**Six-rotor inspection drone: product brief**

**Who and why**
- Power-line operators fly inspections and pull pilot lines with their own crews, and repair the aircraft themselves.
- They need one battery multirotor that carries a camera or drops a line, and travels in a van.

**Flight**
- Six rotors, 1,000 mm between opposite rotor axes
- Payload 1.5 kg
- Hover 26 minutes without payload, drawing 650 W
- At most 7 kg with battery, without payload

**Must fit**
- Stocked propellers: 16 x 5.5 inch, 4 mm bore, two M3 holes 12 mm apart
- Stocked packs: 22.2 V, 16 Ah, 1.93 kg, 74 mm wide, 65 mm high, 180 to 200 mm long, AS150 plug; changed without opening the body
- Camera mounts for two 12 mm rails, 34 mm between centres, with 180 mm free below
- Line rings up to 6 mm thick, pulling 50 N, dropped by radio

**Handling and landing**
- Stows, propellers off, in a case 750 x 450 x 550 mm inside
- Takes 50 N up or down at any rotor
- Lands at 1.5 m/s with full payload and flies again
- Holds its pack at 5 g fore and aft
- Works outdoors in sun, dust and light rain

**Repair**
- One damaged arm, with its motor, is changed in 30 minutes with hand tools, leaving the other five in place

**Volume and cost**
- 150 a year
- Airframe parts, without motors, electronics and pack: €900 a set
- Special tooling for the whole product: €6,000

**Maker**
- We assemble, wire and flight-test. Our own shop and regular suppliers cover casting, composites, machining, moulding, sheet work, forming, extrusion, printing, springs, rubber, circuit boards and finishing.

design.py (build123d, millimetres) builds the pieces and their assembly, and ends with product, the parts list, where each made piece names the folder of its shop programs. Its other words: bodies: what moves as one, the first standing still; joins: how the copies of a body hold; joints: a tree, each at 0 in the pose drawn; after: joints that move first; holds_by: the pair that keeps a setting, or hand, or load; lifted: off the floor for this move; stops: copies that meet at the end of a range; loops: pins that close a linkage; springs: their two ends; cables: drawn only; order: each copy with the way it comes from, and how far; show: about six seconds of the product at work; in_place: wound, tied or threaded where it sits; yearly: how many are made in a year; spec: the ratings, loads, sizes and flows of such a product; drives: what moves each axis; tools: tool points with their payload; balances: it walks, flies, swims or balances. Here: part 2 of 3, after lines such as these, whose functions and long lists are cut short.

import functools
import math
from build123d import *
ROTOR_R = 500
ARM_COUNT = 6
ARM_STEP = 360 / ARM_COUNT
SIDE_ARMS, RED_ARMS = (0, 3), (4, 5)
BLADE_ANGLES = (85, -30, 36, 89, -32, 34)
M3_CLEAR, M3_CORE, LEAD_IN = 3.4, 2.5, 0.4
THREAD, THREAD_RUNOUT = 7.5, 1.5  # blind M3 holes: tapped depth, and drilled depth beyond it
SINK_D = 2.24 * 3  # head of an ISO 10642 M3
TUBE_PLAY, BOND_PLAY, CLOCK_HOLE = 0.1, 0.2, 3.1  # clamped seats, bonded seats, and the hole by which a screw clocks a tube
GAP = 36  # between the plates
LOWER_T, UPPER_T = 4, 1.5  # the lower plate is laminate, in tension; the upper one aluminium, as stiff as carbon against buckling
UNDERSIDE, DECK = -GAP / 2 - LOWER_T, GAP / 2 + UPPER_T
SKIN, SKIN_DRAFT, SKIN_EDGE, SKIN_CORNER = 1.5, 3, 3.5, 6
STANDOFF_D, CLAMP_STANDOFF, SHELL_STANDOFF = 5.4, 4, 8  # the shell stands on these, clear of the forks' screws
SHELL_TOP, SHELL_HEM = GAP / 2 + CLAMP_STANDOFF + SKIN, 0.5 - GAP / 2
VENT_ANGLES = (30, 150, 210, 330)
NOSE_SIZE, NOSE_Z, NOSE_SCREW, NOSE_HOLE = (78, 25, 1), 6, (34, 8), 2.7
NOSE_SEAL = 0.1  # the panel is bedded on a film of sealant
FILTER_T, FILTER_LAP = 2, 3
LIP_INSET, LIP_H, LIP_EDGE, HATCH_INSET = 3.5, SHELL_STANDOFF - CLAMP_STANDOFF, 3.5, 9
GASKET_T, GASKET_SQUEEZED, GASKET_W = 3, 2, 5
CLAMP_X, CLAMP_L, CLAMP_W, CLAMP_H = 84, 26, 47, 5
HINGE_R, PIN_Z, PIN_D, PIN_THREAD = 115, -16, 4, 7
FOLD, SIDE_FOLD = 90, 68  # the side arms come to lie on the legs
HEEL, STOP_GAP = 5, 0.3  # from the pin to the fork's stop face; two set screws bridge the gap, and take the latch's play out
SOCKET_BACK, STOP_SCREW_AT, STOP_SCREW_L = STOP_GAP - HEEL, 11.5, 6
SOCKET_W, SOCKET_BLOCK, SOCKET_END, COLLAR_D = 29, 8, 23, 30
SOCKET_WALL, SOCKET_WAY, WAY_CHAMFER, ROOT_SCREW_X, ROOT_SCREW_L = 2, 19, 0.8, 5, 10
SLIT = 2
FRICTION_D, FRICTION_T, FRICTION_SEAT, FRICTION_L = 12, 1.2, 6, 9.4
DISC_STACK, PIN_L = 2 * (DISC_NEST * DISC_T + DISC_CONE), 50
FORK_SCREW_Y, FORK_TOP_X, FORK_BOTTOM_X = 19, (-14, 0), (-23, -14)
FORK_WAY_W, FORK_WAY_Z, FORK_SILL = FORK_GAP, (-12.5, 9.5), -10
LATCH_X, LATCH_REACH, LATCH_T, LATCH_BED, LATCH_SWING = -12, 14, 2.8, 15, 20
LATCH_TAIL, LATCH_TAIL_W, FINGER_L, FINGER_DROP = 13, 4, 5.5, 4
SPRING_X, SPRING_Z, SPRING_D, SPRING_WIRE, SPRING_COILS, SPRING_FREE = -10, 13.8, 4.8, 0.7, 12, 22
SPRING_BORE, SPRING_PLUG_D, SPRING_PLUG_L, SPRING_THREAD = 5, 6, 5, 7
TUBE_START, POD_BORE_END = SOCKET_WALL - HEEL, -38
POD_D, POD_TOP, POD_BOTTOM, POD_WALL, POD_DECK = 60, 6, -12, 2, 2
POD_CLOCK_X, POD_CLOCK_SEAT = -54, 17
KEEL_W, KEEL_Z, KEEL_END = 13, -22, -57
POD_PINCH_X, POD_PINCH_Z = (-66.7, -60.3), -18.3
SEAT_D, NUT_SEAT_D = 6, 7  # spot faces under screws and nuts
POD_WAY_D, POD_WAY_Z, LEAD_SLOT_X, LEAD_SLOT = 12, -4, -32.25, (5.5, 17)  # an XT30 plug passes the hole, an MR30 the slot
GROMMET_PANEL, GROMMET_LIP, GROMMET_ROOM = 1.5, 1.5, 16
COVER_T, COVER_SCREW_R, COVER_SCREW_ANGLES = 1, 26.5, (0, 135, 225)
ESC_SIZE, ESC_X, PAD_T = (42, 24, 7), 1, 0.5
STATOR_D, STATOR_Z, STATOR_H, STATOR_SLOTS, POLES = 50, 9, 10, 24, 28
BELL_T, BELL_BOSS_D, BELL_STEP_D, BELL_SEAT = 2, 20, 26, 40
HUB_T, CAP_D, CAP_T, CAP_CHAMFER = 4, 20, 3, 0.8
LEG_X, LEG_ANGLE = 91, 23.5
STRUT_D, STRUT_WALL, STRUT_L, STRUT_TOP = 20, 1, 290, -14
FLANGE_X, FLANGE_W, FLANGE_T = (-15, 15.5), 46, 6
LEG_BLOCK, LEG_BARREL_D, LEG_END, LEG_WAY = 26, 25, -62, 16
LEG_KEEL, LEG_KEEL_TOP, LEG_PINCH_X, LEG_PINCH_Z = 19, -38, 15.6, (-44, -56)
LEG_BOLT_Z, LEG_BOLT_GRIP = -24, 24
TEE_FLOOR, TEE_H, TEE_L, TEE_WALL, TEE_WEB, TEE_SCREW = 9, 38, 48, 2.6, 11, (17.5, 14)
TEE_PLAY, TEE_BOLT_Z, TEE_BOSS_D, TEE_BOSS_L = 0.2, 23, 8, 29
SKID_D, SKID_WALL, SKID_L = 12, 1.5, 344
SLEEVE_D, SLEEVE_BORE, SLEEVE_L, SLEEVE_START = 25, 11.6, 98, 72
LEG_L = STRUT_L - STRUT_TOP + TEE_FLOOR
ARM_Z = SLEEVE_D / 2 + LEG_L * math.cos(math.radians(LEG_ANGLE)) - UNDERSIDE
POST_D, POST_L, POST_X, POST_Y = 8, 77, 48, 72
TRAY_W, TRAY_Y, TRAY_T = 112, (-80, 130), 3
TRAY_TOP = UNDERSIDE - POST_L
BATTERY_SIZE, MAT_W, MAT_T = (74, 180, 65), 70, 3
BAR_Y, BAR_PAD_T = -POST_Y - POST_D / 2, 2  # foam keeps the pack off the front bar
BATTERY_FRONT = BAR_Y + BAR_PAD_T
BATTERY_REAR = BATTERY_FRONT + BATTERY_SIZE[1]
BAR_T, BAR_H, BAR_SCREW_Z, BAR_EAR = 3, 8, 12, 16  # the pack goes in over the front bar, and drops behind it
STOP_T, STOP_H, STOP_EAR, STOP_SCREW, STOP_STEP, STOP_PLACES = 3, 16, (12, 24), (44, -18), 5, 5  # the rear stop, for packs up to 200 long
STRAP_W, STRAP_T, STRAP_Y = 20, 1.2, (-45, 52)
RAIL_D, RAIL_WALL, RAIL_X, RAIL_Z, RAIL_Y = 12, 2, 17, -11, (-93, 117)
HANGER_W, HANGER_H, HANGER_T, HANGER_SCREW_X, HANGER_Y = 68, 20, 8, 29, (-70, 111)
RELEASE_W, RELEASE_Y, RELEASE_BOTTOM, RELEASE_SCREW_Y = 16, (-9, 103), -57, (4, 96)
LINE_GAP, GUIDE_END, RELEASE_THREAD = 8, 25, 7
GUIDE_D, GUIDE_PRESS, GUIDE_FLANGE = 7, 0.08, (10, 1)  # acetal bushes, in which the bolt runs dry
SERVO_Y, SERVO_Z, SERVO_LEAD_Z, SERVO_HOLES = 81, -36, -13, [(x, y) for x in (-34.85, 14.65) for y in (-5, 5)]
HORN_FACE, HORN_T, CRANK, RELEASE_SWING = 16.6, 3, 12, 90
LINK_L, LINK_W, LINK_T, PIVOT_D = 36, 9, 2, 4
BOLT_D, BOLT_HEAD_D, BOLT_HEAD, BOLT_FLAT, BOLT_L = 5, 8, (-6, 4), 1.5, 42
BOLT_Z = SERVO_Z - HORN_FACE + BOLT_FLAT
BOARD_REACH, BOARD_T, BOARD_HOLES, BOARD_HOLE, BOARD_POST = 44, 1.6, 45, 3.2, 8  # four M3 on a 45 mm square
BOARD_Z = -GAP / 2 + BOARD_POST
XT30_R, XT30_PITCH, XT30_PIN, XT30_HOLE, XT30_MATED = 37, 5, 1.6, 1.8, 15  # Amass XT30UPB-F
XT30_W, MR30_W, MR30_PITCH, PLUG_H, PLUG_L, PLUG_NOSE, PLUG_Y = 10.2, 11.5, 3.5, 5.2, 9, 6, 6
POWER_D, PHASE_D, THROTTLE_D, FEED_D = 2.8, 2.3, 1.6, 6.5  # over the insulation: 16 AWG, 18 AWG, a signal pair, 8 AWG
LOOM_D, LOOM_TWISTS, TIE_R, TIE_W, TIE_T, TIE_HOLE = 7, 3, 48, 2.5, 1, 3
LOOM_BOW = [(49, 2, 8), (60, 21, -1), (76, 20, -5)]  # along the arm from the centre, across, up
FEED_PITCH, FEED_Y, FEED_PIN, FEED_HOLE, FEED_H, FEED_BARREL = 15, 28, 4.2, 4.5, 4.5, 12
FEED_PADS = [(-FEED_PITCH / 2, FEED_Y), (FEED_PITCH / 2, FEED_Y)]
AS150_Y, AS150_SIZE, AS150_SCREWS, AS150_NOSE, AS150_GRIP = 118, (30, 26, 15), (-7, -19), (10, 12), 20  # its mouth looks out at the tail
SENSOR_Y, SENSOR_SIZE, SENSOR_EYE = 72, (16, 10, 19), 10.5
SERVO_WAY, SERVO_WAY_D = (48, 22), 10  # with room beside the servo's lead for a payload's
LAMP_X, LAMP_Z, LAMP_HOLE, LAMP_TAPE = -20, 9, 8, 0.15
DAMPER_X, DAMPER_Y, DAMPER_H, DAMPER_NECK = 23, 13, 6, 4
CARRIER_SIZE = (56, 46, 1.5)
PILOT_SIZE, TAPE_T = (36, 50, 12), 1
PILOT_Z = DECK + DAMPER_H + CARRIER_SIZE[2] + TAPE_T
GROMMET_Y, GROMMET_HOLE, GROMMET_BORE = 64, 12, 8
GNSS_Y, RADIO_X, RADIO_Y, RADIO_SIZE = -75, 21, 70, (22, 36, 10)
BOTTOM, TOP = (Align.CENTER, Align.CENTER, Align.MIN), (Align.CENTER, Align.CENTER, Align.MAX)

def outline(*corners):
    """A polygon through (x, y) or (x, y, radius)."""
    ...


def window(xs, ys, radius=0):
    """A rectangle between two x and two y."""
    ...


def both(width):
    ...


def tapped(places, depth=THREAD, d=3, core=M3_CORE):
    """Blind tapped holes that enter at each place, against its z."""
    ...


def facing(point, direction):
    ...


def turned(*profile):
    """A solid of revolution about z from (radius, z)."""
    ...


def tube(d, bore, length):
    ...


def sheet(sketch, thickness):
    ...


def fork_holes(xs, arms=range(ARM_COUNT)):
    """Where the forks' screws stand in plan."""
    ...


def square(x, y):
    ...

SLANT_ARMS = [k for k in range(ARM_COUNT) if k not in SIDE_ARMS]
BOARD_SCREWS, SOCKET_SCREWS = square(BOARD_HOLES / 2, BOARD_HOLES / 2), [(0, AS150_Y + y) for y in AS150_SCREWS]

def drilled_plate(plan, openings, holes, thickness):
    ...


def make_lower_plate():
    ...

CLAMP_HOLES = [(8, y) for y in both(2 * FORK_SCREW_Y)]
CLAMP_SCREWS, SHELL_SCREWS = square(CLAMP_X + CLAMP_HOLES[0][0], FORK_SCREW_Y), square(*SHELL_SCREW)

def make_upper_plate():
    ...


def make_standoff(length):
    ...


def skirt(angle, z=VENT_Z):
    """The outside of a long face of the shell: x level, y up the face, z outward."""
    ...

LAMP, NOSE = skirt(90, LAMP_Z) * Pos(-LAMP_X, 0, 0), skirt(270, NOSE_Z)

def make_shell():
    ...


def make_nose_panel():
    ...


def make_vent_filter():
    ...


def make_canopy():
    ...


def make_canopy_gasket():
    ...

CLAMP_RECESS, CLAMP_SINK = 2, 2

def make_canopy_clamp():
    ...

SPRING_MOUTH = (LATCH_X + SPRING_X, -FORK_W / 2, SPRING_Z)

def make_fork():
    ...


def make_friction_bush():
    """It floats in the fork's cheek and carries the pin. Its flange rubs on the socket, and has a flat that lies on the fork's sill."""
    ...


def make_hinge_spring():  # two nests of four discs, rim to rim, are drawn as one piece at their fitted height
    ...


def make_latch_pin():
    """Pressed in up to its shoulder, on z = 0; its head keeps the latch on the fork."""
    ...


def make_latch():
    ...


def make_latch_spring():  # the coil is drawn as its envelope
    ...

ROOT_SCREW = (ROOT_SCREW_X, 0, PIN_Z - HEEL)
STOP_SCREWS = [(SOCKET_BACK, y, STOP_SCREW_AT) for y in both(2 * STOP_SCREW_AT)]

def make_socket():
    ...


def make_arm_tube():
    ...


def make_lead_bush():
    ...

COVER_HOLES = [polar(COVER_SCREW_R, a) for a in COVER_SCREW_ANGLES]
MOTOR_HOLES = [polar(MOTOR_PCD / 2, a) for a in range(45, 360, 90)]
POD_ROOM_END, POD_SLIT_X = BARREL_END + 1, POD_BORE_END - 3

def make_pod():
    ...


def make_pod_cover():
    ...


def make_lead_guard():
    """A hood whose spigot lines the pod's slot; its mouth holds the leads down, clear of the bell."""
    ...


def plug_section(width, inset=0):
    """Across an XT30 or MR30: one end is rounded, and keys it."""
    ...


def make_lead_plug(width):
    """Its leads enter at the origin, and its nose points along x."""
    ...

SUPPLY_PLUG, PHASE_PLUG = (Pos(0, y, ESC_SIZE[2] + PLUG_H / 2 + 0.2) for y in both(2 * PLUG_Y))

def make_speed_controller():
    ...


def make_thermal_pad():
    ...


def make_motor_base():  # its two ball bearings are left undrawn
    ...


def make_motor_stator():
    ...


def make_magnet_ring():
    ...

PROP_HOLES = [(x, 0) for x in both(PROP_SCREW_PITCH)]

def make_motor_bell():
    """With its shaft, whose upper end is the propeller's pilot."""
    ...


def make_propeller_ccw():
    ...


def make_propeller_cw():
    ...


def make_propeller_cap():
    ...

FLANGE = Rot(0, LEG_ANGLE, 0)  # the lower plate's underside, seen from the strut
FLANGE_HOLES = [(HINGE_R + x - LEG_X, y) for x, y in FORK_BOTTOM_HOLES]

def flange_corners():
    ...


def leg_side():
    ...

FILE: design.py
def leg_section():
    with BuildSketch() as sketch:
        Circle(LEG_BARREL_D / 2)
        Rectangle(LEG_KEEL, KEEL_W, align=(Align.MIN, Align.CENTER))
        fillet([v for v in sketch.vertices() if 1 < v.X < LEG_KEEL - 1], 5.2)
    return sketch.sketch


LEG_SLIT_TOP = STRUT_TOP - 8


def make_leg_bracket():
    side, flange, section = leg_side(), Plane.XZ * outline(*flange_corners()), Pos(0, 0, LEG_END) * leg_section()
    with BuildPart() as bracket:
        extrude(section, amount=STRUT_TOP - LEG_END)
        with Locations((0, 0, STRUT_TOP)):
            Box(2 * LEG_BLOCK, LEG_BLOCK, LEG_BLOCK, align=BOTTOM)
        extrude(side, amount=LEG_BLOCK, both=True, mode=Mode.INTERSECT)
        extrude(flange, amount=FLANGE_W / 2, both=True)
        with Locations(facing((0, 0, LEG_END), (0, 0, -1))):
            CounterBoreHole(LEG_WAY / 2, (STRUT_D + TUBE_PLAY) / 2, STRUT_TOP - LEG_END)
        chamfer(bracket.faces().sort_by(Axis.Z)[0].inner_wires()[0].edges(), LEAD_IN)
        with BuildSketch(Plane.YZ):
            SlotCenterPoint((0, LEG_END), (0, LEG_SLIT_TOP), SLIT)
        extrude(amount=LEG_KEEL, mode=Mode.SUBTRACT)
        with Locations(*[facing((LEG_PINCH_X, KEEL_W / 2, z), (0, 1, 0)) for z in LEG_PINCH_Z]):
            Hole(M3_CLEAR / 2, KEEL_W / 2)
            Hole(1.5, LEG_BLOCK)
            Cylinder(SEAT_D / 2, KEEL_W, align=BOTTOM, mode=Mode.SUBTRACT)
        with Locations(*[facing((0, y, LEG_BOLT_Z), (0, y, 0)) for y in both(LEG_BOLT_GRIP)]):  # a bolt through the strut sets the skid fore and aft
            Hole(CLOCK_HOLE / 2, LEG_BOLT_GRIP / 2)
            Cylinder(NUT_SEAT_D / 2, KEEL_W, align=BOTTOM, mode=Mode.SUBTRACT)
        with Locations(*[FLANGE * Pos(x, y, 0) for x, y in FLANGE_HOLES]):
            Hole(M3_CLEAR / 2, FLANGE_T)
    return bracket.part


STRUT_HOLES = [((1, 0), TEE_BOLT_Z - TEE_FLOOR), ((0, 1), STRUT_L + LEG_BOLT_Z - STRUT_TOP)]


def make_leg_strut():
    stock = tube(STRUT_D, STRUT_D - 2 * STRUT_WALL, STRUT_L)
    with BuildPart() as strut:
        add(stock)
        with Locations(*[facing((0, 0, z), (x, y, 0)) for (x, y), z in STRUT_HOLES]):
            Hole(CLOCK_HOLE / 2)
    return strut.part


def make_skid():
    return tube(SKID_D, SKID_D - 2 * SKID_WALL, SKID_L)


def make_skid_tee():
    """Slit down to the skid, so that its two screws pinch strut and skid together; a bolt through the strut keeps it from turning."""
    y, z = TEE_SCREW
    web = Plane.YZ * outline((-TEE_L / 2 + 1, 0), (TEE_L / 2 - 1, 0), (TEE_L / 2 - 1, z + 4, 4), (STRUT_D / 2, TEE_H - 5), (-STRUT_D / 2, TEE_H - 5), (-TEE_L / 2 + 1, z + 4, 4))
    with BuildPart() as tee:
        Cylinder(SKID_D / 2 + TEE_WALL, TEE_L, rotation=(90, 0, 0))
        with Locations((0, 0, TEE_FLOOR - 2)):
            Cylinder(STRUT_D / 2 + TEE_WALL, TEE_H - TEE_FLOOR + 2, align=BOTTOM)
            Cone(SKID_D / 2 + 1.5, STRUT_D / 2 + TEE_WALL, TEE_FLOOR - 2, align=TOP)
        extrude(web, amount=TEE_WEB / 2, both=True)
        with Locations((0, 0, TEE_BOLT_Z)):
            Cylinder(TEE_BOSS_D / 2, TEE_BOSS_L, rotation=(0, 90, 0))
        Cylinder((SKID_D + TEE_PLAY) / 2, TEE_L, rotation=(90, 0, 0), mode=Mode.SUBTRACT)
        with Locations((0, 0, TEE_H)):
            Hole((STRUT_D + TEE_PLAY) / 2, TEE_H - TEE_FLOOR)
        Box(SLIT, TEE_L, TEE_H, align=BOTTOM, mode=Mode.SUBTRACT)
        with Locations(*[facing((0, side, z), (1, 0, 0)) for side in (-y, y)], facing((0, 0, TEE_BOLT_Z), (1, 0, 0))):
            Hole(M3_CLEAR / 2)
    return tee.part


def make_skid_sleeve():
    return tube(SLEEVE_D, SLEEVE_BORE, SLEEVE_L)


def make_tube_plug(wall):
    """For 12 mm tube; its ribs are drawn as fitted."""
    stem = SKID_D / 2 - wall
    return turned((0, -10), (stem - 0.5, -10), (stem, -9), (stem, 0), (6.5, 0), (6.5, 4, 2.5), (0, 4))


# ---------------------------------------------------------------- rack and line release
def make_tray_post():
    with BuildPart() as post:
        Cylinder(POST_D / 2, POST_L, align=BOTTOM)
        chamfer(post.edges().filter_by(GeomType.CIRCLE), LEAD_IN)
        tapped([Pos(0, 0, POST_L), facing((0, 0, 0), (0, 0, -1))])
        with Locations(facing((0, 0, BAR_SCREW_Z), (0, 1, 0))):
            Hole(1.5)
    return post.part


def bar_outline():
    inner, outer, top = POST_X - BAR_EAR / 2, POST_X + BAR_EAR / 2, BAR_SCREW_Z + 5
    right = [(outer, 0, 5), (outer, top, 6), (inner, top, 4), (inner, BAR_H, 2)]
    plan = outline(*right, *[(-x, y, r) for x, y, r in reversed(right)])
    with BuildSketch() as sketch:
        add(plan)
        with Locations(*[(x, BAR_SCREW_Z) for x in both(2 * POST_X)]):
            Circle(M3_CLEAR / 2, mode=Mode.SUBTRACT)
    return sketch.sketch


def make_front_bar():
    return sheet(bar_outline(), BAR_T)


def bar_pad_outline():
    return window(both(MAT_W), (0, BAR_H), 1)


def make_bar_pad():
    return sheet(bar_pad_outline(), BAR_PAD_T)


def make_rear_stop():
    """A wall behind the pack, whose end lies on y = 0, and a ribbed ear along each of its sides."""
    (width, length), (x, y) = STOP_EAR, STOP_SCREW
    rib = Plane.YZ * outline((-length, 0), (0, 0), (0, STOP_H), (-length, STOP_T + 1))
    ribs = [Pos(side * (x - width / 2 + 1), 0, 0) * rib for side in (-1, 1)]
    with BuildPart() as stop:
        Box(2 * x + width, STOP_T + 1, STOP_H, align=(Align.CENTER, Align.MIN, Align.MIN))
        fillet(stop.edges().group_by(Axis.Z)[-1].filter_by(Axis.Y), 8)
        with Locations((-x, 0, 0), (x, 0, 0)):
            Box(width, length, STOP_T, align=(Align.CENTER, Align.MAX, Align.MIN))
        for side in ribs:
            extrude(side, amount=1, both=True)
        with Locations((-x, y, 0), (x, y, 0)):
            Hole(M3_CLEAR / 2)
    return stop.part


STRAP_X = BATTERY_SIZE[0] / 2 + STRAP_T / 2
RACK_SCREWS = [(x, y) for y in HANGER_Y for x in both(2 * HANGER_SCREW_X)] + [(0, y) for y in RELEASE_SCREW_Y]
STOP_HOLES = [(x, BATTERY_REAR + STOP_SCREW[1] + i * STOP_STEP) for i in range(STOP_PLACES) for x in both(2 * STOP_SCREW[0])]
TRAY_HOLES = square(POST_X, POST_Y) + RACK_SCREWS + STOP_HOLES


def tray_outline():
    half, (front, rear) = TRAY_W / 2, TRAY_Y
    right = [(half, front, 5), (half, POST_Y + 6, 8), (half - 6, POST_Y + 18, 8), (half - 6, rear, 5)]
    return outline(*right, *[(-x, y, r) for x, y, r in reversed(right)])


def tray_openings():
    with BuildSketch() as sketch:
        with Locations(*[(x, y) for x in both(2 * STRAP_X) for y in STRAP_Y]):
            SlotOverall(STRAP_W + 5, 4.4, rotation=90)
        with Locations(*[(x, y) for x in both(40) for y in (-36, 18, 72)]):
            RectangleRounded(22, 48, 8)
        with Locations(SERVO_WAY):
            Circle(SERVO_WAY_D / 2)
    return sketch.sketch


def make_battery_tray():
    blank = drilled_plate(tray_outline(), tray_openings(), {M3_CLEAR: TRAY_HOLES}, TRAY_T)
    with BuildPart() as tray:
        add(blank)
        with Locations(*[(x, y, TRAY_T) for x, y in RACK_SCREWS]):  # no head stands out under the pack
            CounterSinkHole(M3_CLEAR / 2, SINK_D / 2, TRAY_T, 90)
    return tray.part


def mat_outline():
    plan = window(both(MAT_W), (BATTERY_FRONT + 1, BATTERY_REAR - 1), 4)
    with BuildSketch() as sketch:
        add(plan)
        with Locations(*[(0, y) for y in RELEASE_SCREW_Y]):  # the release unscrews, and frees the rails for a camera
            Circle(3.5, mode=Mode.SUBTRACT)
    return sketch.sketch


def make_battery_mat():
    return sheet(mat_outline(), MAT_T)


def make_battery():
    with BuildPart() as pack:
        Box(*BATTERY_SIZE, align=BOTTOM)
        fillet(pack.edges(), 3)
    return pack.part


def make_battery_strap():
    """Drawn tight round the pack and the tray."""
    width, height = BATTERY_SIZE[0], BATTERY_SIZE[2] + MAT_T
    inner = outline((-width / 2, -TRAY_T, 1), (width / 2, -TRAY_T, 1), (width / 2, height, 3), (-width / 2, height, 3))
    loop = Plane.XZ * (offset(inner, STRAP_T) - inner)
    with BuildPart() as strap:
        extrude(loop, amount=STRAP_W / 2, both=True)
    return strap.part


def hanger_outline():
    half = HANGER_W / 2
    return outline((-half, -HANGER_H, 3), (half, -HANGER_H, 3), (half, 0), (-half, 0))


HANGER_WAY = 12


def make_rail_hanger():
    """Each screw holds it to the tray and draws a slit shut on a rail."""
    face = Plane.XZ * hanger_outline()
    with BuildPart() as hanger:
        extrude(face, amount=HANGER_T / 2, both=True)
        with Locations(*[facing((x, 0, RAIL_Z), (0, 1, 0)) for x in both(2 * RAIL_X)]):
            Hole((RAIL_D + TUBE_PLAY) / 2)
        with Locations(facing((0, 0, RAIL_Z), (0, 1, 0))):
            Hole(HANGER_WAY / 2)
        with Locations(*[(x, 0, RAIL_Z) for x in both(RAIL_X + HANGER_W / 2 + 1)]):
            Box(HANGER_W / 2 + 1 - RAIL_X, HANGER_T, SLIT, mode=Mode.SUBTRACT)
        with Locations(*[(x, 0, 0) for x in both(2 * HANGER_SCREW_X)]):
            Hole(M3_CLEAR / 2, -RAIL_Z)
            Hole(1.5)
    return hanger.part


def make_payload_rail():
    return tube(RAIL_D, RAIL_D - 2 * RAIL_WALL, RAIL_Y[1] - RAIL_Y[0])


def release_outline():
    (front, rear), low, gap = RELEASE_Y, RELEASE_BOTTOM, LINE_GAP / 2
    near, far, throat = SERVO_Y - 30.8, SERVO_Y + 10.6, BOLT_Z + 11
    lead_way = [(far + 7, -6, 3.2), (far + 7, SERVO_LEAD_Z - 5, 3.2), (far, SERVO_LEAD_Z - 5, 1)]
    return outline(
        (front, 0), (front, low, 3), (-gap, low, 1), (-gap, throat, 3.2), (gap, throat, 3.2), (gap, low, 1), (GUIDE_END, low, 3), (GUIDE_END, SERVO_Z, 6),
        (near, SERVO_Z), (near, -6, 3.2), *lead_way, (far, SERVO_Z), (rear, SERVO_Z, 1), (rear, 0), (far - 2, 0), (far - 6, -2.5, 4), (18, -2.5, 4), (14, 0),
    )


def release_window():
    return window((RELEASE_Y[0] + 4, SERVO_Y - 39), (SERVO_Z + 4, -6), 4)


SERVO = Pos(0, SERVO_Y, SERVO_Z) * Rot(0, 0, 90) * Rot(180, 0, 0)
EAR_HOLES = [(y, SERVO_Y + x) for x, y in SERVO_HOLES]


def make_release_bracket():
    side, opening = Plane.YZ * release_outline(), Plane.YZ * release_window()
    with BuildPart() as bracket:
        extrude(side, amount=RELEASE_W / 2, both=True)
        extrude(opening, amount=RELEASE_W, both=True, mode=Mode.SUBTRACT)
        with Locations(facing((0, RELEASE_Y[0], BOLT_Z), (0, -1, 0))):
            Hole(GUIDE_D / 2, GUIDE_END - RELEASE_Y[0])
        with Locations(*[(0, y, 0) for y in RELEASE_SCREW_Y]):
            Hole(1.5, 10)
        tapped([facing((x, y, SERVO_Z), (0, 0, -1)) for x, y in EAR_HOLES], RELEASE_THREAD)
    return bracket.part


GUIDE_L, KEEPER_L = GUIDE_END - LINE_GAP / 2, -RELEASE_Y[0] - LINE_GAP / 2


def guide_profile(length):
    """From the free end to the flange, whose seat lies on z = 0."""
    r = (GUIDE_D + GUIDE_PRESS) / 2
    return [(r - 0.3, length), (r, length - 0.6), (r, 0), (GUIDE_FLANGE[0] / 2, 0)]


def bolt_bush(length):
    d, t = GUIDE_FLANGE
    return turned((BOLT_D / 2, length), *guide_profile(length), (d / 2, -t), (BOLT_D / 2, -t))


def make_guide_bush():
    return bolt_bush(GUIDE_L)


def make_keeper_bush():
    return bolt_bush(KEEPER_L)


BOLT_SHANK = BOLT_D - 0.16  # the bushes close by half of this as they are pressed in
BOLT_NOSE = [(1.5, -BOLT_L), (BOLT_SHANK / 2, 1.5 - BOLT_L), (BOLT_SHANK / 2, BOLT_HEAD[0]), (BOLT_HEAD_D / 2, BOLT_HEAD[0])]
BOLT_FLAT_START = BOLT_HEAD[0] + 1


def make_release_bolt():
    """Along z, with the link's pivot at the origin."""
    body = turned((0, -BOLT_L), *BOLT_NOSE, (BOLT_HEAD_D / 2, BOLT_HEAD[1]), (0, BOLT_HEAD[1]))
    with BuildPart() as bolt:
        add(body)
        with Locations((0, BOLT_FLAT, BOLT_FLAT_START)):
            Box(BOLT_HEAD_D, BOLT_HEAD_D, BOLT_L, align=(Align.CENTER, Align.MIN, Align.MIN), mode=Mode.SUBTRACT)
        with Locations(facing((0, 0, 0), (0, 1, 0))):
            Hole(1.5)
    return bolt.part


def link_outline():
    with BuildSketch() as sketch:
        SlotCenterToCenter(LINK_L, LINK_W)
        with GridLocations(LINK_L, 1, 2, 1):
            Circle(PIVOT_D / 2 + 0.125, mode=Mode.SUBTRACT)
    return sketch.sketch


def make_release_link():
    return sheet(link_outline(), LINK_T)


def make_servo_case():
    """Standard servo, 40.4 x 20, ears on z = 0."""
    with BuildPart() as case:
        with Locations((-10.1, 0, -26.7)):
            Box(40.4, 20, 36.7, align=BOTTOM)
        fillet(case.edges().filter_by(Axis.Z), 1)
        with BuildSketch():
            with Locations((-10.1, 0)):
                RectangleRounded(54.5, 20, 1.6)
            with Locations(*SERVO_HOLES):
                Circle(2.2, mode=Mode.SUBTRACT)
        extrude(amount=2.5)
        with Locations((0, 0, 10)):
            Cylinder(6.5, 1.6, align=BOTTOM)
        with Locations((0, 0, 11.6)):
            Hole(3.15, 2)
    return case.part


def make_servo_output():
    """The spline with its single-arm horn and the horn's screw."""
    with BuildPart() as output:
        with Locations((0, 0, 9.6)):
            Cylinder(2.95, HORN_FACE + 1.5 - 9.6, align=BOTTOM)
        with BuildSketch(Plane.XY.offset(HORN_FACE)):
            SlotCenterPoint((-CRANK / 2, 0), (0, 0), 8)
            Circle(5.5)
            with Locations((-CRANK, 0)):
                Circle(1.5, mode=Mode.SUBTRACT)
        extrude(amount=-HORN_T)
    return output.part


# ---------------------------------------------------------------- electrics
def board_outline():
    with BuildSketch() as sketch:
        RegularPolygon(BOARD_REACH, ARM_COUNT, major_radius=False, rotation=ARM_STEP / 2)
        fillet(sketch.vertices(), 6)
    return sketch.sketch


def make_power_board():
    plan = board_outline()
    with BuildPart() as board:
        extrude(plan, amount=BOARD_T)
        with GridLocations(BOARD_HOLES, BOARD_HOLES, 2, 2):
            Hole(BOARD_HOLE / 2)
        with Locations(*FEED_PADS):
            Hole(FEED_HOLE / 2)
        with PolarLocations(XT30_R, ARM_COUNT), GridLocations(1, XT30_PITCH, 1, 2):
            Hole(XT30_HOLE / 2)
    return board.part


def make_board_post():
    with BuildPart() as post:
        with BuildSketch():
            RegularPolygon(2.75, 6, major_radius=False)
            Circle(1.5, mode=Mode.SUBTRACT)
        extrude(amount=BOARD_POST)
    return post.part


def make_arm_connector():  # socket and plug are drawn as one piece; they pull apart to change an arm
    """Upright XT30 socket with an arm's keyed plug in it; the board's face lies on z = 0."""
    section = Rot(0, 0, 90) * plug_section(XT30_W)
    with BuildPart() as connector:
        extrude(section, amount=XT30_MATED)
        with GridLocations(1, XT30_PITCH, 1, 2):
            Cylinder(XT30_PIN / 2, BOARD_T + 1, align=TOP)
    return connector.part


def make_loom_tie():
    """Drawn tight through the upper plate, whose underside lies on z = 0, and round a loom that runs along y."""
    half = LOOM_D / 2
    inner = outline((-half, -LOOM_D, half - 0.1), (half, -LOOM_D, half - 0.1), (half, UPPER_T), (-half, UPPER_T))
    loop = Plane.XZ * (offset(inner, TIE_T) - inner)
    with BuildPart() as tie:
        extrude(loop, amount=TIE_W / 2, both=True)
        with Locations((0, 0, UPPER_T)):
            Box(4.5, 4.5, 3.5, align=BOTTOM)
    return tie.part


def make_feed_terminal():
    """Its pin stands in the board, and its crimp barrel points along y."""
    with BuildPart() as terminal:
        Box(8, 8, FEED_H + 4, align=BOTTOM)
        Cylinder(FEED_PIN / 2, BOARD_T + 1, align=TOP)
        with Locations(facing((0, 0, FEED_H), (0, 1, 0))):
            Cylinder(3.5, FEED_BARREL, align=BOTTOM)
    return terminal.part


def make_current_sensor():
    """The plus lead passes through its eye, along y."""
    with BuildPart() as sensor:
        Box(*SENSOR_SIZE, align=BOTTOM)
        fillet(sensor.edges().group_by(Axis.Z)[-1].filter_by(Axis.Y), 4)
        with Locations(facing((0, 0, SENSOR_EYE), (0, 1, 0))):
            Hole(FEED_D / 2 + 1)
    return sensor.part


def make_battery_socket():
    """Two AS150 poles in a holder that lies on z = 0; their mouths are on y = 0."""
    with BuildPart() as socket:
        Box(*AS150_SIZE, align=(Align.CENTER, Align.MAX, Align.MIN))
        fillet(socket.edges().group_by(Axis.Z)[-1].filter_by(Axis.Y), 6)
        with Locations(*[facing((x, 0, AS150_SIZE[2] / 2), (0, 1, 0)) for x in both(FEED_PITCH)]):
            Hole(AS150_NOSE[0] / 2, AS150_NOSE[1] + 1)
        with Locations(*[facing((0, y, 0), (0, 0, -1)) for y in AS150_SCREWS]):
            Hole(1.5, THREAD)
    return socket.part


def make_battery_plug():
    width, _, height = AS150_SIZE
    with BuildPart() as plug:
        with BuildSketch(Plane.XZ):
            SlotOverall(width - 2, height - 2)
        extrude(amount=-AS150_GRIP)
        with BuildSketch(Plane.XZ), GridLocations(FEED_PITCH, 1, 2, 1):
            Circle(AS150_NOSE[0] / 2 + 0.02)
        extrude(amount=AS150_NOSE[1])
    return plug.part


def make_damper():
    """Rubber ball with a neck and a lip at each end; z = 0 is the deck."""
    neck, low, high = DAMPER_NECK / 2, -UPPER_T, DAMPER_H + CARRIER_SIZE[2]
    return turned(
        (0.8, low - 1.5), (neck, low - 1.5), (neck + 0.6, low), (neck, low), (neck, 0), (4.5, 0, 1.5), (4.5, DAMPER_H, 1.5), (neck, DAMPER_H),
        (neck, high), (neck + 0.6, high), (neck, high + 1.5), (0.8, high + 1.5),
    )


def carrier_outline():
    return RectangleRounded(*CARRIER_SIZE[:2], 5)


def carrier_opening():
    return Circle(8)


def make_controller_carrier():
    return drilled_plate(carrier_outline(), carrier_opening(), {DAMPER_NECK: square(DAMPER_X, DAMPER_Y)}, CARRIER_SIZE[2])


def module(size, ports=()):
    """A cased unit on its foam tape, with sockets at (x, y, turn)."""
    width, length, height = size
    with BuildPart() as unit:
        with Locations((0, 0, TAPE_T)):
            Box(width, length, height, align=BOTTOM)
        fillet(unit.edges().filter_by(Axis.Z), 2)
        chamfer(unit.edges().group_by(Axis.Z)[-1], 0.8)
        Box(width - 4, length - 4, TAPE_T, align=BOTTOM)
        with Locations(*[Location((x, y, TAPE_T + height / 2), turn) for x, y, turn in ports]):
            Box(3, 14, 4.5)
    return unit.part


def make_flight_controller():
    x, y = PILOT_SIZE[0] / 2, PILOT_SIZE[1] / 2
    return module(PILOT_SIZE, [(x, 0, 0), (-x, 0, 0), (0, -y, 90), (-8, y, 90), (8, y, 90)])


def make_radio():
    return module(RADIO_SIZE, [(0, -RADIO_SIZE[1] / 2, 90)])


GNSS_D = 44


def make_gnss_module():
    return turned((0, 0), (GNSS_D / 2 - 2, 0), (GNSS_D / 2 - 2, TAPE_T), (GNSS_D / 2, TAPE_T), (GNSS_D / 2, 13, 4), (0, 13))


def make_status_lamp():
    return turned((0, 0), (8, 0), (8, 2), (6.5, 2), (6.5, 6, 3), (0, 6))


def make_grommet(hole, bore, panel=GROMMET_PANEL):
    """The panel's upper face lies on z = 0."""
    lip = GROMMET_LIP
    inner, neck, rim = bore / 2, hole / 2, hole / 2 + lip
    return turned((inner, lip, 0.4), (inner, -panel - lip, 0.4), (rim, -panel - lip, 0.8), (rim, -panel), (neck, -panel), (neck, 0), (rim, 0), (rim, lip, 0.8))


# ---------------------------------------------------------------- fasteners
def screw(head, d, length, key, shoulder=()):
    """A socket screw from the profile of its head; the shank points to -z."""
    body = turned((0, -length), (0.38 * d, -length), (d / 2, 0.12 * d - length), *(shoulder or [(d / 2, 0)]), *head, (0, head[-1][1]))
    with BuildPart() as piece:
        add(body)
        with BuildSketch(Plane.XY.offset(head[-1][1])):
            RegularPolygon(key / 2, 6, major_radius=False)
        extrude(amount=-0.6 * key, mode=Mode.SUBTRACT)
    return piece.part


@functools.cache
def make_button_screw(d, length):
    return screw([(0.95 * d, 0), (0.95 * d, 0.08 * d), (0.78 * d, 0.34 * d), (0.45 * d, 0.55 * d)], d, length, 2 if d == 3 else 1.5)


@functools.cache
def make_cap_screw(length):
    return screw([(2.75, 0), (2.75, 2.7), (2.5, 3)], 3, length, 2.5)


def make_shoulder_screw(shoulder, thread):
    return screw([(3.5, 0), (3.5, 2.7), (3.2, 3)], 3, shoulder + thread, 2, [(1.5, -shoulder), (PIN_D / 2 - 0.01, -shoulder), (PIN_D / 2 - 0.01, 0)])


@functools.cache
def make_sunk_screw(length):
    return screw([(SINK_D / 2, 0)], 3, length, 2, [(1.5, 1.5 - SINK_D / 2)])


@functools.cache
def make_set_screw(d, length):
    return screw([(d / 2, 0)], d, length, d / 2, [(d / 2, -1)])


def make_nose_nut():
    with BuildPart() as nut:
        with BuildSketch():
            RegularPolygon(2.5, 6, major_radius=False)
        extrude(amount=2)
        Hole(1.25)
    return nut.part


def make_lock_nut():
    with BuildPart() as nut:
        with BuildSketch():
            RegularPolygon(2.75, 6, major_radius=False)
        extrude(amount=2.4)
        Cylinder(2.6, 4, align=BOTTOM)
        Hole(1.5)
    return nut.part


# ---------------------------------------------------------------- places
BODY = Pos(0, 0, ARM_Z)
ARMS = [BODY * Rot(0, 0, k * ARM_STEP) for k in range(ARM_COUNT)]
HINGES = [arm * Pos(HINGE_R, 0, 0) for arm in ARMS]
PODS = [arm * Pos(ROTOR_R, 0, 0) for arm in ARMS]
MOTORS = [pod * Pos(0, 0, POD_TOP) for pod in PODS]
ROTORS = [motor * Rot(0, 0, BLADE_ANGLES[k] - k * ARM_STEP) for k, motor in enumerate(MOTORS)]
LEGS = [ARMS[k] * Pos(LEG_X, 0, UNDERSIDE) * Rot(0, -LEG_ANGLE, 0) for k in SIDE_ARMS]
FEET = [leg * Pos(0, 0, -LEG_L) for leg in LEGS]
RACK = BODY * Pos(0, 0, TRAY_TOP - TRAY_T)
BOARD = BODY * Pos(0, 0, BOARD_Z)
ESCS = [pod * Pos(ESC_X, 0, POD_BOTTOM + PAD_T) for pod in PODS]
TIE = Rot(0, 0, -ARM_STEP / 2) * Pos(TIE_R, 0, GAP / 2)
DOWN, TO_X, TO_Y, FROM_Y = Rot(180, 0, 0), Rot(0, 90, 0), Rot(-90, 0, 0), Rot(90, 0, 0)  # turn +z to -z, +x, +y, -y
FRICTION_END = SOCKET_W / 2 + FRICTION_L
PIVOT_L = LINK_T + 0.5
PIVOTS = [RACK * SERVO * Pos(x, 0, HORN_FACE + PIVOT_L) for x in (-CRANK, -CRANK - LINK_L)]

if __name__ == "__main__":
    fork, latch, spring, socket, arm_tube, bush = make_fork(), make_latch(), make_latch_spring(), make_socket(), make_arm_tube(), make_lead_bush()
    latch_pin, friction_bush, hinge_spring = make_latch_pin(), make_friction_bush(), make_hinge_spring()
    pod, cover, guard, esc, pad = make_pod(), make_pod_cover(), make_lead_guard(), make_speed_controller(), make_thermal_pad()
    base, stator, magnets, bell = make_motor_base(), make_motor_stator(), make_magnet_ring(), make_motor_bell()
    ccw, cw, cap = make_propeller_ccw(), make_propeller_cw(), make_propeller_cap()
    bracket, strut, tee, skid, sleeve = make_leg_bracket(), make_leg_strut(), make_skid_tee(), make_skid(), make_skid_sleeve()
    skid_plug, rail_plug = make_tube_plug(SKID_WALL), make_tube_plug(RAIL_WALL)
    post, hanger, rail, strap, clamp, vent_filter = make_tray_post(), make_rail_hanger(), make_payload_rail(), make_battery_strap(), make_canopy_clamp(), make_vent_filter()
    board_post, connector, damper, radio = make_board_post(), make_arm_connector(), make_damper(), make_radio()
    grommet, tie, terminal, supply_plug, phase_plug = make_grommet(GROMMET_HOLE, GROMMET_BORE), make_loom_tie(), make_feed_terminal(), make_lead_plug(XT30_W), make_lead_plug(MR30_W)
    clamp_standoff, shell_standoff = make_standoff(CLAMP_STANDOFF), make_standoff(SHELL_STANDOFF)
    hinge_pin, pivot_sleeve, nut, nose_nut = make_shoulder_screw(PIN_L, PIN_THREAD), tube(PIVOT_D, 3.1, PIVOT_L), make_lock_nut(), make_nose_nut()
    button, cap_screw, sunk, set_screw = make_button_screw, make_cap_screw, make_sunk_screw, make_set_screw
    assembly = Compound(children=[
        BODY * Pos(0, 0, UNDERSIDE) * make_lower_plate(),  # Lower plate-1
        BODY * Pos(0, 0, GAP / 2) * make_upper_plate(),  # Upper plate-1
        *[BODY * Pos(x, y, GAP / 2) * clamp_standoff for x, y in CLAMP_SCREWS],  # Clamp standoff
        *[BODY * Pos(x, y, GAP / 2) * shell_standoff for x, y in SHELL_SCREWS],  # Shell standoff
        BODY * make_shell(),  # Shell-1

        BODY * NOSE * Pos(0, 0, NOSE_SEAL) * make_nose_panel(),  # Nose panel-1
        *[BODY * NOSE * Pos(x, y, NOSE_SEAL + NOSE_SIZE[2]) * button(2.5, 5) for x, y in square(*NOSE_SCREW)],  # Nose screw
        *[BODY * NOSE * Pos(x, y, -SKIN) * DOWN * nose_nut for x, y in square(*NOSE_SCREW)],  # Nose nut
        *[BODY * skirt(a) * Pos(0, 0, -SKIN - FILTER_T) * vent_filter for a in VENT_ANGLES],  # Vent filter
        BODY * Pos(0, 0, SHELL_TOP) * make_canopy_gasket(),  # Canopy gasket-1
        BODY * Pos(0, 0, SHELL_TOP + GASKET_SQUEEZED) * make_canopy(),  # Canopy-1
        *[ARMS[k] * Pos(CLAMP_X, 0, SHELL_TOP) * clamp for k in SIDE_ARMS],  # Canopy clamp
        *[ARMS[k] * Pos(CLAMP_X + x, y, SHELL_TOP + CLAMP_H - CLAMP_SINK) * button(3, 8) for k in SIDE_ARMS for x, y in CLAMP_HOLES],  # Canopy screw
        *[BODY * Pos(x, y, SHELL_TOP + LIP_H) * button(3, 6) for x, y in SHELL_SCREWS],  # Shell screw
        *[BODY * Pos(x, y, DECK) * button(3, 8) for x, y in fork_holes(FORK_TOP_X)],  # Deck screw
        *[BODY * Pos(x, y, UNDERSIDE) * DOWN * sunk(10) for x, y in fork_holes(FORK_BOTTOM_X, SLANT_ARMS)],  # Fork screw
        *[at * fork for at in HINGES],  # Hinge fork
        *[at * Pos(LATCH_X, 0, LATCH_BED) * latch_pin for at in HINGES],  # Latch pin
        *[at * Pos(LATCH_X, 0, LATCH_BED + 0.05) * latch for at in HINGES],  # Latch
        *[at * Pos(LATCH_X + SPRING_X, -LATCH_TAIL_W / 2, SPRING_Z) * FROM_Y * spring for at in HINGES],  # Latch spring
        *[at * Pos(*SPRING_MOUTH) * FROM_Y * set_screw(SPRING_PLUG_D, SPRING_PLUG_L) for at in HINGES],  # Preload screw
        *[at * Pos(0, FRICTION_END + DISC_STACK, PIN_Z) * TO_Y * hinge_pin for at in HINGES],  # Hinge pin
        *[at * Pos(0, FRICTION_END, PIN_Z) * TO_Y * hinge_spring for at in HINGES],  # Hinge spring
        *[at * Pos(0, -FRICTION_END, PIN_Z) * FROM_Y * nut for at in HINGES],  # Hinge nut
        *[at * Pos(0, 0, PIN_Z) * side * Pos(0, 0, SOCKET_W / 2) * friction_bush for at in HINGES for side in (TO_Y, FROM_Y)],  # Friction bush
        *[at * socket for at in HINGES],  # Arm socket
        *[at * Pos(-HEEL, y, z) * TO_X * DOWN * set_screw(3, STOP_SCREW_L) for at in HINGES for _, y, z in STOP_SCREWS],  # Stop screw
        *[at * Pos(*ROOT_SCREW) * Pos(0, 0, 0.2) * DOWN * set_screw(3, ROOT_SCREW_L) for at in HINGES],  # Root screw
        *[at * Pos(TUBE_START, 0, 0) * TO_X * arm_tube for at in HINGES],  # Arm tube
        *[at * Pos(TUBE_START, 0, 0) * TO_X * bush for at in HINGES],  # Lead bush
        *[at * pod for k, at in enumerate(PODS) if k not in RED_ARMS],  # Black pod
        *[PODS[k] * pod for k in RED_ARMS],  # Red pod
        *[at * Pos(POD_ROOM_END, 0, POD_WAY_Z) * TO_X * grommet for at in PODS],  # Pod grommet
        *[at * Pos(x, KEEL_W / 2, POD_PINCH_Z) * TO_Y * cap_screw(12) for at in PODS for x in POD_PINCH_X],  # Pod pinch screw
        *[at * Pos(POD_CLOCK_X, POD_CLOCK_SEAT, 0) * TO_Y * button(3, 6) for at in PODS],  # Pod peg screw
        *[at * Pos(0, 0, POD_BOTTOM - COVER_T) * cover for at in PODS],  # Pod cover
        *[at * Pos(x, y, POD_BOTTOM - COVER_T) * DOWN * button(2.5, 6) for at in PODS for x, y in COVER_HOLES],  # Cover screw
        *[at * Pos(ESC_X, 0, POD_BOTTOM) * pad for at in PODS],  # Thermal pad
        *[at * esc for at in ESCS],  # Speed controller
        *[at * SUPPLY_PLUG * supply_plug for at in ESCS],  # Supply plug
        *[at * PHASE_PLUG * phase_plug for at in ESCS],  # Phase plug
        *[at * Pos(LEAD_SLOT_X, 0, 0) * guard for at in MOTORS],  # Lead guard
        *[at * base for at in MOTORS],  # Motor base
        *[at * Pos(x, y, -POD_DECK) * DOWN * button(3, 6) for at in MOTORS for x, y in MOTOR_HOLES],  # Motor screw
        *[at * Pos(0, 0, STATOR_Z) * stator for at in MOTORS],  # Motor stator
        *[at * magnets for at in ROTORS],  # Motor magnet ring
        *[at * bell for at in ROTORS],  # Motor bell
        *[at * Pos(0, 0, BELL_SEAT + HUB_T / 2) * ccw for at in ROTORS[0::2]],  # Propeller CCW
        *[at * Pos(0, 0, BELL_SEAT + HUB_T / 2) * cw for at in ROTORS[1::2]],  # Propeller CW
        *[at * Pos(0, 0, BELL_SEAT + HUB_T) * cap for at in ROTORS],  # Propeller cap
        *[at * Pos(x, y, BELL_SEAT + HUB_T + CAP_T) * button(3, 14) for at in ROTORS for x, y in PROP_HOLES],  # Propeller screw
        *[at * bracket for at in LEGS],  # Leg bracket
        *[at * FLANGE * Pos(x, y, -FLANGE_T) * DOWN * cap_screw(16) for at in LEGS for x, y in FLANGE_HOLES],  # Leg screw
        *[at * Pos(LEG_PINCH_X, KEEL_W / 2, z) * TO_Y * cap_screw(12) for at in LEGS for z in LEG_PINCH_Z],  # Leg pinch screw
        *[at * Pos(0, LEG_BOLT_GRIP / 2, LEG_BOLT_Z) * TO_Y * button(3, 30) for at in LEGS],  # Leg bolt
        *[at * Pos(0, -LEG_BOLT_GRIP / 2, LEG_BOLT_Z) * FROM_Y * nut for at in LEGS],  # Leg nut
        *[at * Pos(0, 0, TEE_FLOOR) * strut for at in FEET],  # Leg strut
        *[at * tee for at in FEET],  # Skid tee
        *[at * Pos(-TEE_WEB / 2, y, TEE_SCREW[1]) * TO_X * DOWN * button(3, 16) for at in FEET for y in both(2 * TEE_SCREW[0])],  # Tee screw
        *[at * Pos(TEE_WEB / 2, y, TEE_SCREW[1]) * TO_X * nut for at in FEET for y in both(2 * TEE_SCREW[0])],  # Tee nut
        *[at * Pos(TEE_BOSS_L / 2, 0, TEE_BOLT_Z) * TO_X * button(3, 35) for at in FEET],  # Strut bolt
        *[at * Pos(-TEE_BOSS_L / 2, 0, TEE_BOLT_Z) * TO_X * DOWN * nut for at in FEET],  # Strut nut
        *[at * TO_Y * Pos(0, 0, -SKID_L / 2) * skid for at in FEET],  # Skid
        *[at * side * Pos(0, 0, SLEEVE_START) * sleeve for at in FEET for side in (TO_Y, FROM_Y)],  # Skid sleeve
        *[at * side * Pos(0, 0, SKID_L / 2) * skid_plug for at in FEET for side in (TO_Y, FROM_Y)],  # Skid plug
        *[BODY * Pos(x, y, TRAY_TOP) * post for x, y in square(POST_X, POST_Y)],  # Tray post
        *[BODY * Pos(x, y, -GAP / 2) * button(3, 10) for x, y in square(POST_X, POST_Y)],  # Post screw
        *[RACK * Pos(x, y, 0) * DOWN * button(3, 8) for x, y in square(POST_X, POST_Y)],  # Tray screw
        RACK * make_battery_tray(),  # Battery tray-1
        RACK * Pos(0, 0, TRAY_T) * make_battery_mat(),  # Battery mat-1
        RACK * Pos(0, BAR_Y, TRAY_T) * FROM_Y * make_front_bar(),  # Front bar-1
        RACK * Pos(0, BATTERY_FRONT, TRAY_T) * FROM_Y * make_bar_pad(),  # Bar pad-1
        *[RACK * Pos(x, BAR_Y - BAR_T, TRAY_T + BAR_SCREW_Z) * FROM_Y * button(3, 10) for x in both(2 * POST_X)],  # Bar screw
        RACK * Pos(0, BATTERY_REAR, TRAY_T) * make_rear_stop(),  # Rear stop-1
        *[RACK * Pos(x, y, TRAY_T + STOP_T) * button(3, 12) for x, y in STOP_HOLES[:2]],  # Rear stop screw
        *[RACK * Pos(x, y, 0) * DOWN * nut for x, y in STOP_HOLES[:2]],  # Rear stop nut
        RACK * Pos(0, (BATTERY_FRONT + BATTERY_REAR) / 2, TRAY_T + MAT_T) * make_battery(),  # Battery-1
        *[RACK * Pos(0, y, TRAY_T) * strap for y in STRAP_Y],  # Battery strap
        *[RACK * Pos(0, y, 0) * hanger for y in HANGER_Y],  # Rail hanger
        *[RACK * Pos(x, y, TRAY_T) * sunk(20) for x, y in RACK_SCREWS[:4]],  # Hanger screw
        *[RACK * Pos(x, RAIL_Y[0], RAIL_Z) * TO_Y * rail for x in both(2 * RAIL_X)],  # Payload rail
        *[RACK * Pos(x, y, RAIL_Z) * side * rail_plug for x in both(2 * RAIL_X) for y, side in zip(RAIL_Y, (FROM_Y, TO_Y))],  # Rail plug
        RACK * make_release_bracket(),  # Release bracket-1
        RACK * Pos(0, GUIDE_END, BOLT_Z) * FROM_Y * make_guide_bush(),  # Guide bush-1
        RACK * Pos(0, RELEASE_Y[0], BOLT_Z) * TO_Y * make_keeper_bush(),  # Keeper bush-1
        *[RACK * Pos(x, y, TRAY_T) * sunk(8) for x, y in RACK_SCREWS[4:]],  # Release screw
        RACK * SERVO * make_servo_case(),  # Servo case-1
        RACK * SERVO * make_servo_output(),  # Servo output-1
        *[RACK * SERVO * Pos(x, y, 2.5) * button(3, 8) for x, y in SERVO_HOLES],  # Servo screw
        RACK * SERVO * Pos(-CRANK - LINK_L / 2, 0, HORN_FACE + 0.25) * make_release_link(),  # Release link-1
        RACK * Pos(0, SERVO_Y - CRANK - LINK_L, BOLT_Z) * TO_Y * make_release_bolt(),  # Release bolt-1
        *[at * Pos(0, 0, -PIVOT_L) * pivot_sleeve for at in PIVOTS],  # Pivot sleeve
        *[at * button(3, 6) for at in PIVOTS],  # Link pivot
        BOARD * make_power_board(),  # Power board-1
        *[BODY * Pos(x, y, -GAP / 2) * board_post for x, y in BOARD_SCREWS],  # Board post
        *[BOARD * Pos(x, y, BOARD_T) * button(3, 5) for x, y in BOARD_SCREWS],  # Board screw
        *[BODY * Pos(x, y, UNDERSIDE) * DOWN * sunk(8) for x, y in BOARD_SCREWS],  # Board post screw
        *[arm * Pos(XT30_R, 0, BOARD_Z + BOARD_T) * connector for arm in ARMS],  # Arm connector
        *[arm * TIE * tie for arm in ARMS],  # Loom tie
        *[BOARD * Pos(x, y, BOARD_T) * terminal for x, y in FEED_PADS],  # Feed terminal
        BODY * Pos(-FEED_PITCH / 2, SENSOR_Y, -GAP / 2) * make_current_sensor(),  # Current sensor-1
        BODY * Pos(0, AS150_Y, -GAP / 2) * make_battery_socket(),  # Battery socket-1
        *[BODY * Pos(x, y, UNDERSIDE) * DOWN * sunk(10) for x, y in SOCKET_SCREWS],  # Socket screw
        BODY * Pos(0, AS150_Y, (AS150_SIZE[2] - GAP) / 2) * make_battery_plug(),  # Battery plug-1
        *[BODY * Pos(x, y, DECK) * damper for x, y in square(DAMPER_X, DAMPER_Y)],  # Damper
        BODY * Pos(0, 0, DECK + DAMPER_H) * make_controller_carrier(),  # Controller carrier-1
        BODY * Pos(0, 0, PILOT_Z - TAPE_T) * make_flight_controller(),  # Flight controller-1
        BODY * Pos(0, GNSS_Y, DECK) * make_gnss_module(),  # Satellite module-1
        BODY * Pos(-RADIO_X, RADIO_Y, DECK) * radio,  # Receiver-1
        BODY * Pos(RADIO_X, RADIO_Y, DECK) * radio,  # Telemetry radio-1
        BODY * Pos(0, GROMMET_Y, DECK) * grommet,  # Grommet-1
        BODY * Pos(*SERVO_WAY, -GAP / 2) * make_grommet(SERVO_WAY_D, 7, LOWER_T),  # Plate grommet-1
        RACK * Pos(*SERVO_WAY, TRAY_T) * make_grommet(SERVO_WAY_D, 7, TRAY_T),  # Tray grommet-1
        BODY * LAMP * Pos(0, 0, LAMP_TAPE) * make_status_lamp(),  # Status lamp-1
    ])

# ---------------------------------------------------------------- product
ALUMINIUM, STRONG_ALUMINIUM, LAMINATE, BLACK = "aluminium 6061-T6", "aluminium 7075-T6", "phenolic laminate", "black anodised"
CARBON, TUBE_CARBON = "#1b1c1e plastic", "#2c3136 plastic"
MOTOR_NAME = "brushless outrunner motor 5010, 340 KV, 25.2 V 22 A, closed and balanced bell with propeller seat"
SERVO_NAME = "hobby servo standard 60 g, digital, 180 deg, 2 N m, 5 V, with metal horn"
ARM_NUMBERS = range(1, ARM_COUNT + 1)


def made(folder, material, finish, **more):
    return {"folder": folder, "material": material, "finish": finish, **more}


def bought(name, material, finish, grams, **more):
    return {"bought": name, "material": material, "finish": finish, "grams": grams, **more}


def standard(name):
    """Screws that have no lock nut carry a locking patch."""
    return {"bought": name, "finish": "blackened steel"}


def m3(start, end, male=False):
    return {"male": male, "d": 3, "pitch": 0.5, "from": list(start), "to": list(end)}


def of(name, n, each=1):
    """The copies of a piece that belong to arm or leg n."""
    return [f"{name}-{(n - 1) * each + i + 1}" for i in range(each)]


def every(name, count):
    return of(name, 1, count)


def pod_of(n):
    return f"Red pod-{RED_ARMS.index(n - 1) + 1}" if n - 1 in RED_ARMS else f"Black pod-{n}"


def propeller_of(n):
    return f"Propeller CCW-{(n + 1) // 2}" if n % 2 else f"Propeller CW-{n // 2}"


def fold_of(n):
    return SIDE_FOLD if n - 1 in SIDE_ARMS else FOLD


def parked(n):
    """The turn of rotor n that lays its blades along the arm."""
    return ((n - 1) * ARM_STEP - BLADE_ANGLES[n - 1]) * (1 if n % 2 else -1) % 180


def point(place, *p):
    return [round(v, 3) for v in (place * Pos(*p)).position]


def way(place, *d):
    return [round(v, 5) for v in (place * Pos(*d)).position - place.position]


def put(copies, place, direction, travel):
    return {"put": [copies] if isinstance(copies, str) else copies, "from": way(place, *direction), "travel": travel}


def first(copy):
    return {"put": [copy]}


def lead(d, finish, *stations):
    """A wire through (body, place, point, direction)."""
    return {"d": d, "finish": finish, "through": [[body, point(place, *p), way(place, *Vector(*t).normalized())] for body, place, p, t in stations]}


UP, UNDER, OUT, IN, LEFT, RIGHT = (0, 0, 1), (0, 0, -1), (1, 0, 0), (-1, 0, 0), (0, 1, 0), (0, -1, 0)


def arm_steps(n):
    """Pod, tube and hinge of one arm, built aside."""
    hinge, pod_at, bushes = HINGES[n - 1], PODS[n - 1], of("Friction bush", n, 2)
    return [
        {"group": f"controller {n}", "steps": [
            first(f"Pod cover-{n}"), put(f"Thermal pad-{n}", pod_at, UP, 5), put(f"Speed controller-{n}", pod_at, UP, 15), put([f"Supply plug-{n}", f"Phase plug-{n}"], pod_at, IN, 60)]},
        {"group": f"pod {n}", "steps": [
            first(pod_of(n)), put(f"Pod grommet-{n}", pod_at, IN, 40), put([f"Motor {part}-{n}" for part in ("base", "stator", "magnet ring", "bell")], pod_at, UP, 25),
            put(of("Motor screw", n, 4), pod_at, UNDER, 35), put(f"Lead guard-{n}", pod_at, UP, 50), put(f"@controller {n}", pod_at, UNDER, 20), put(of("Cover screw", n, 3), pod_at, UNDER, 20)]},
        {"group": f"arm {n}", "steps": [
            first(f"Arm tube-{n}"), put(f"Lead bush-{n}", hinge, IN, 20), put(f"Arm socket-{n}", hinge, IN, 35), put(f"Root screw-{n}", hinge, UNDER, 15), put(of("Stop screw", n, 2), hinge, IN, 15),
            put(f"@pod {n}", hinge, OUT, 40), put(f"Pod peg screw-{n}", hinge, LEFT, 40), put(of("Pod pinch screw", n, 2), hinge, LEFT, 40)]},
        {"group": f"wing {n}", "steps": [
            first(f"Hinge fork-{n}"), put(bushes[0], hinge, RIGHT, 12), put(bushes[1], hinge, LEFT, 12), put(f"@arm {n}", hinge, OUT, 20),
            put(f"Hinge spring-{n}", hinge, LEFT, 12), put(f"Hinge pin-{n}", hinge, LEFT, 62), put(f"Hinge nut-{n}", hinge, RIGHT, 12),
            put(f"Latch-{n}", hinge, UP, 12), put(f"Latch pin-{n}", hinge, UP, 12), put(f"Latch spring-{n}", hinge, RIGHT, 25), put(f"Preload screw-{n}", hinge, RIGHT, 15)]},
    ]


def leg_steps(n):
    foot, sleeves, plugs = FEET[n - 1], of("Skid sleeve", n, 2), of("Skid plug", n, 2)
    return [
        {"group": f"leg {n}", "steps": [
            first(f"Skid tee-{n}"), put(f"Skid-{n}", foot, LEFT, SKID_L), put(f"Leg strut-{n}", foot, UP, 40), put(of("Tee screw", n, 2), foot, IN, 25),
            put(of("Tee nut", n, 2), foot, OUT, 15), put(f"Strut bolt-{n}", foot, OUT, 40), put(f"Strut nut-{n}", foot, IN, 15),
            put(sleeves[0], foot, LEFT, 110), put(sleeves[1], foot, RIGHT, 110), put(plugs[0], foot, LEFT, 15),
            put(plugs[1], foot, RIGHT, 15)]},
        put(f"Leg bracket-{n}", BODY, UNDER, 40), put(of("Leg screw", n, 4), BODY, UNDER, 30), put(f"@leg {n}", foot, UNDER, 55),
        put(f"Leg bolt-{n}", foot, LEFT, 45), put(f"Leg nut-{n}", foot, RIGHT, 15), put(of("Leg pinch screw", n, 2), foot, LEFT, 35),
    ]


@functools.cache
def loom_path():
    """From its tie under the deck, a loom bows out past the arm's axis and runs into the fork. Folding draws the bow flatter, and it springs back."""
    start = (TIE * Pos(0, 0, -LOOM_D / 2)).position
    return Edge.make_spline([start, *LOOM_BOW, (HINGE_R + FORK_SILL, 0, 0)], [Vector(way(TIE, *LEFT)), Vector(OUT)])


def in_loom(arm, across, high):
    """The stations of a strand that lies so far from the loom's middle at both ends, and is twisted round it on the way."""
    path, count, stations = loom_path(), 4 * LOOM_TWISTS, []
    for i in range(count + 1):
        along = path % (i / count)
        side = Vector(UP).cross(along).normalized()
        off = (side * across + along.cross(side) * high).rotate(Axis((0, 0, 0), along), 90 * i)
        stations.append(("frame", arm, path @ (i / count) + off, along + along.cross(off) * (math.tau * LOOM_TWISTS / path.length)))
    return stations


def arm_leads(n):
    """Power from the board and throttle from the flight controller, twisted together in a braided sleeve from the tie into the pod; then the motor's three phases."""
    arm, hinge, pod_at, esc, body = ARMS[n - 1], HINGES[n - 1], PODS[n - 1], ESCS[n - 1], f"arm {n}"
    outlet, plug_z = ARMS[n - 2], SUPPLY_PLUG.position.Z  # an arm plugs in one place before its own

    def along_arm(y, z):
        return [
            *in_loom(arm, y, z), (body, hinge, (TUBE_START, y, z), OUT), (body, pod_at, (POD_BORE_END - 30, y, z), OUT),
            *[(body, pod_at, (x, y, POD_WAY_Z + z), OUT) for x in (POD_BORE_END - 2, POD_ROOM_END + 3)]]

    leads = [lead(LOOM_D, "black fabric", *along_arm(0, 0))]
    for side, finish in ((1, "red rubber"), (-1, "black rubber")):  # the bow in the pod lets the cover down, to reach the plugs
        y, pole = side * POWER_D / 2, side * XT30_PITCH / 2
        leads.append(lead(
            POWER_D, finish, ("frame", outlet, (XT30_R, pole, BOARD_Z + BOARD_T + XT30_MATED), UP), ("frame", outlet, (XT30_R + 7 - 0.7 * y, 6 + 0.7 * y, 15.5), (1, 1, 0)),
            *along_arm(y, 0), (body, esc, (-15, y - 12, plug_z - 0.5), OUT), (body, esc * SUPPLY_PLUG, (0, pole, 0), OUT)))
    side, row = ((1, -1), (1, 0), (1, 1), (-1, 1), (-1, 0), (-1, -1))[n - 1]
    leads.append(lead(
        THROTTLE_D, "white plastic", ("frame", BODY, (side * (PILOT_SIZE[0] / 2 + 1.5), 4 * row, PILOT_Z + PILOT_SIZE[2] / 2), (side, 0, 0)),
        *[("frame", BODY, (side * 34, 20 * row, PILOT_Z + 5), (0, row, 0))] * abs(row), ("frame", outlet, (XT30_R + 13, 3, DECK), (0, 0.5, -1)), *along_arm(0, -1.8),
        (body, esc, (-25, -8, 4), RIGHT), (body, esc, (-18, -13.8, 3.5), OUT), (body, esc, (-6, -20, 3.5), OUT), (body, esc, (0, -ESC_SIZE[1] / 2 - 2, ESC_SIZE[2] / 2), LEFT)))
    for k in (-1, 0, 1):
        y = k * (PHASE_D + 0.3)
        leads.append(lead(
            PHASE_D, "black rubber", (body, esc * PHASE_PLUG, (0, k * MR30_PITCH, 0), IN), (body, esc, (-15, y + 11, plug_z), IN), (body, pod_at, (LEAD_SLOT_X + 7, y + 6, -2.7), (-1, -0.25, 0)),
            (body, pod_at, (LEAD_SLOT_X, y + 2.5, POD_TOP - 2.4), (0, -0.6, 1)), (body, pod_at, (LEAD_SLOT_X + 4.8, y, POD_TOP + 3.2), (1, 0, 0.3)), (body, pod_at, (-19, y, POD_TOP + STATOR_Z - 2), (1, 0, 0.8))))
    return leads


def frame_lead(d, finish, *stations):
    return lead(d, finish, *[("frame", BODY, p, t) for p, t in stations])
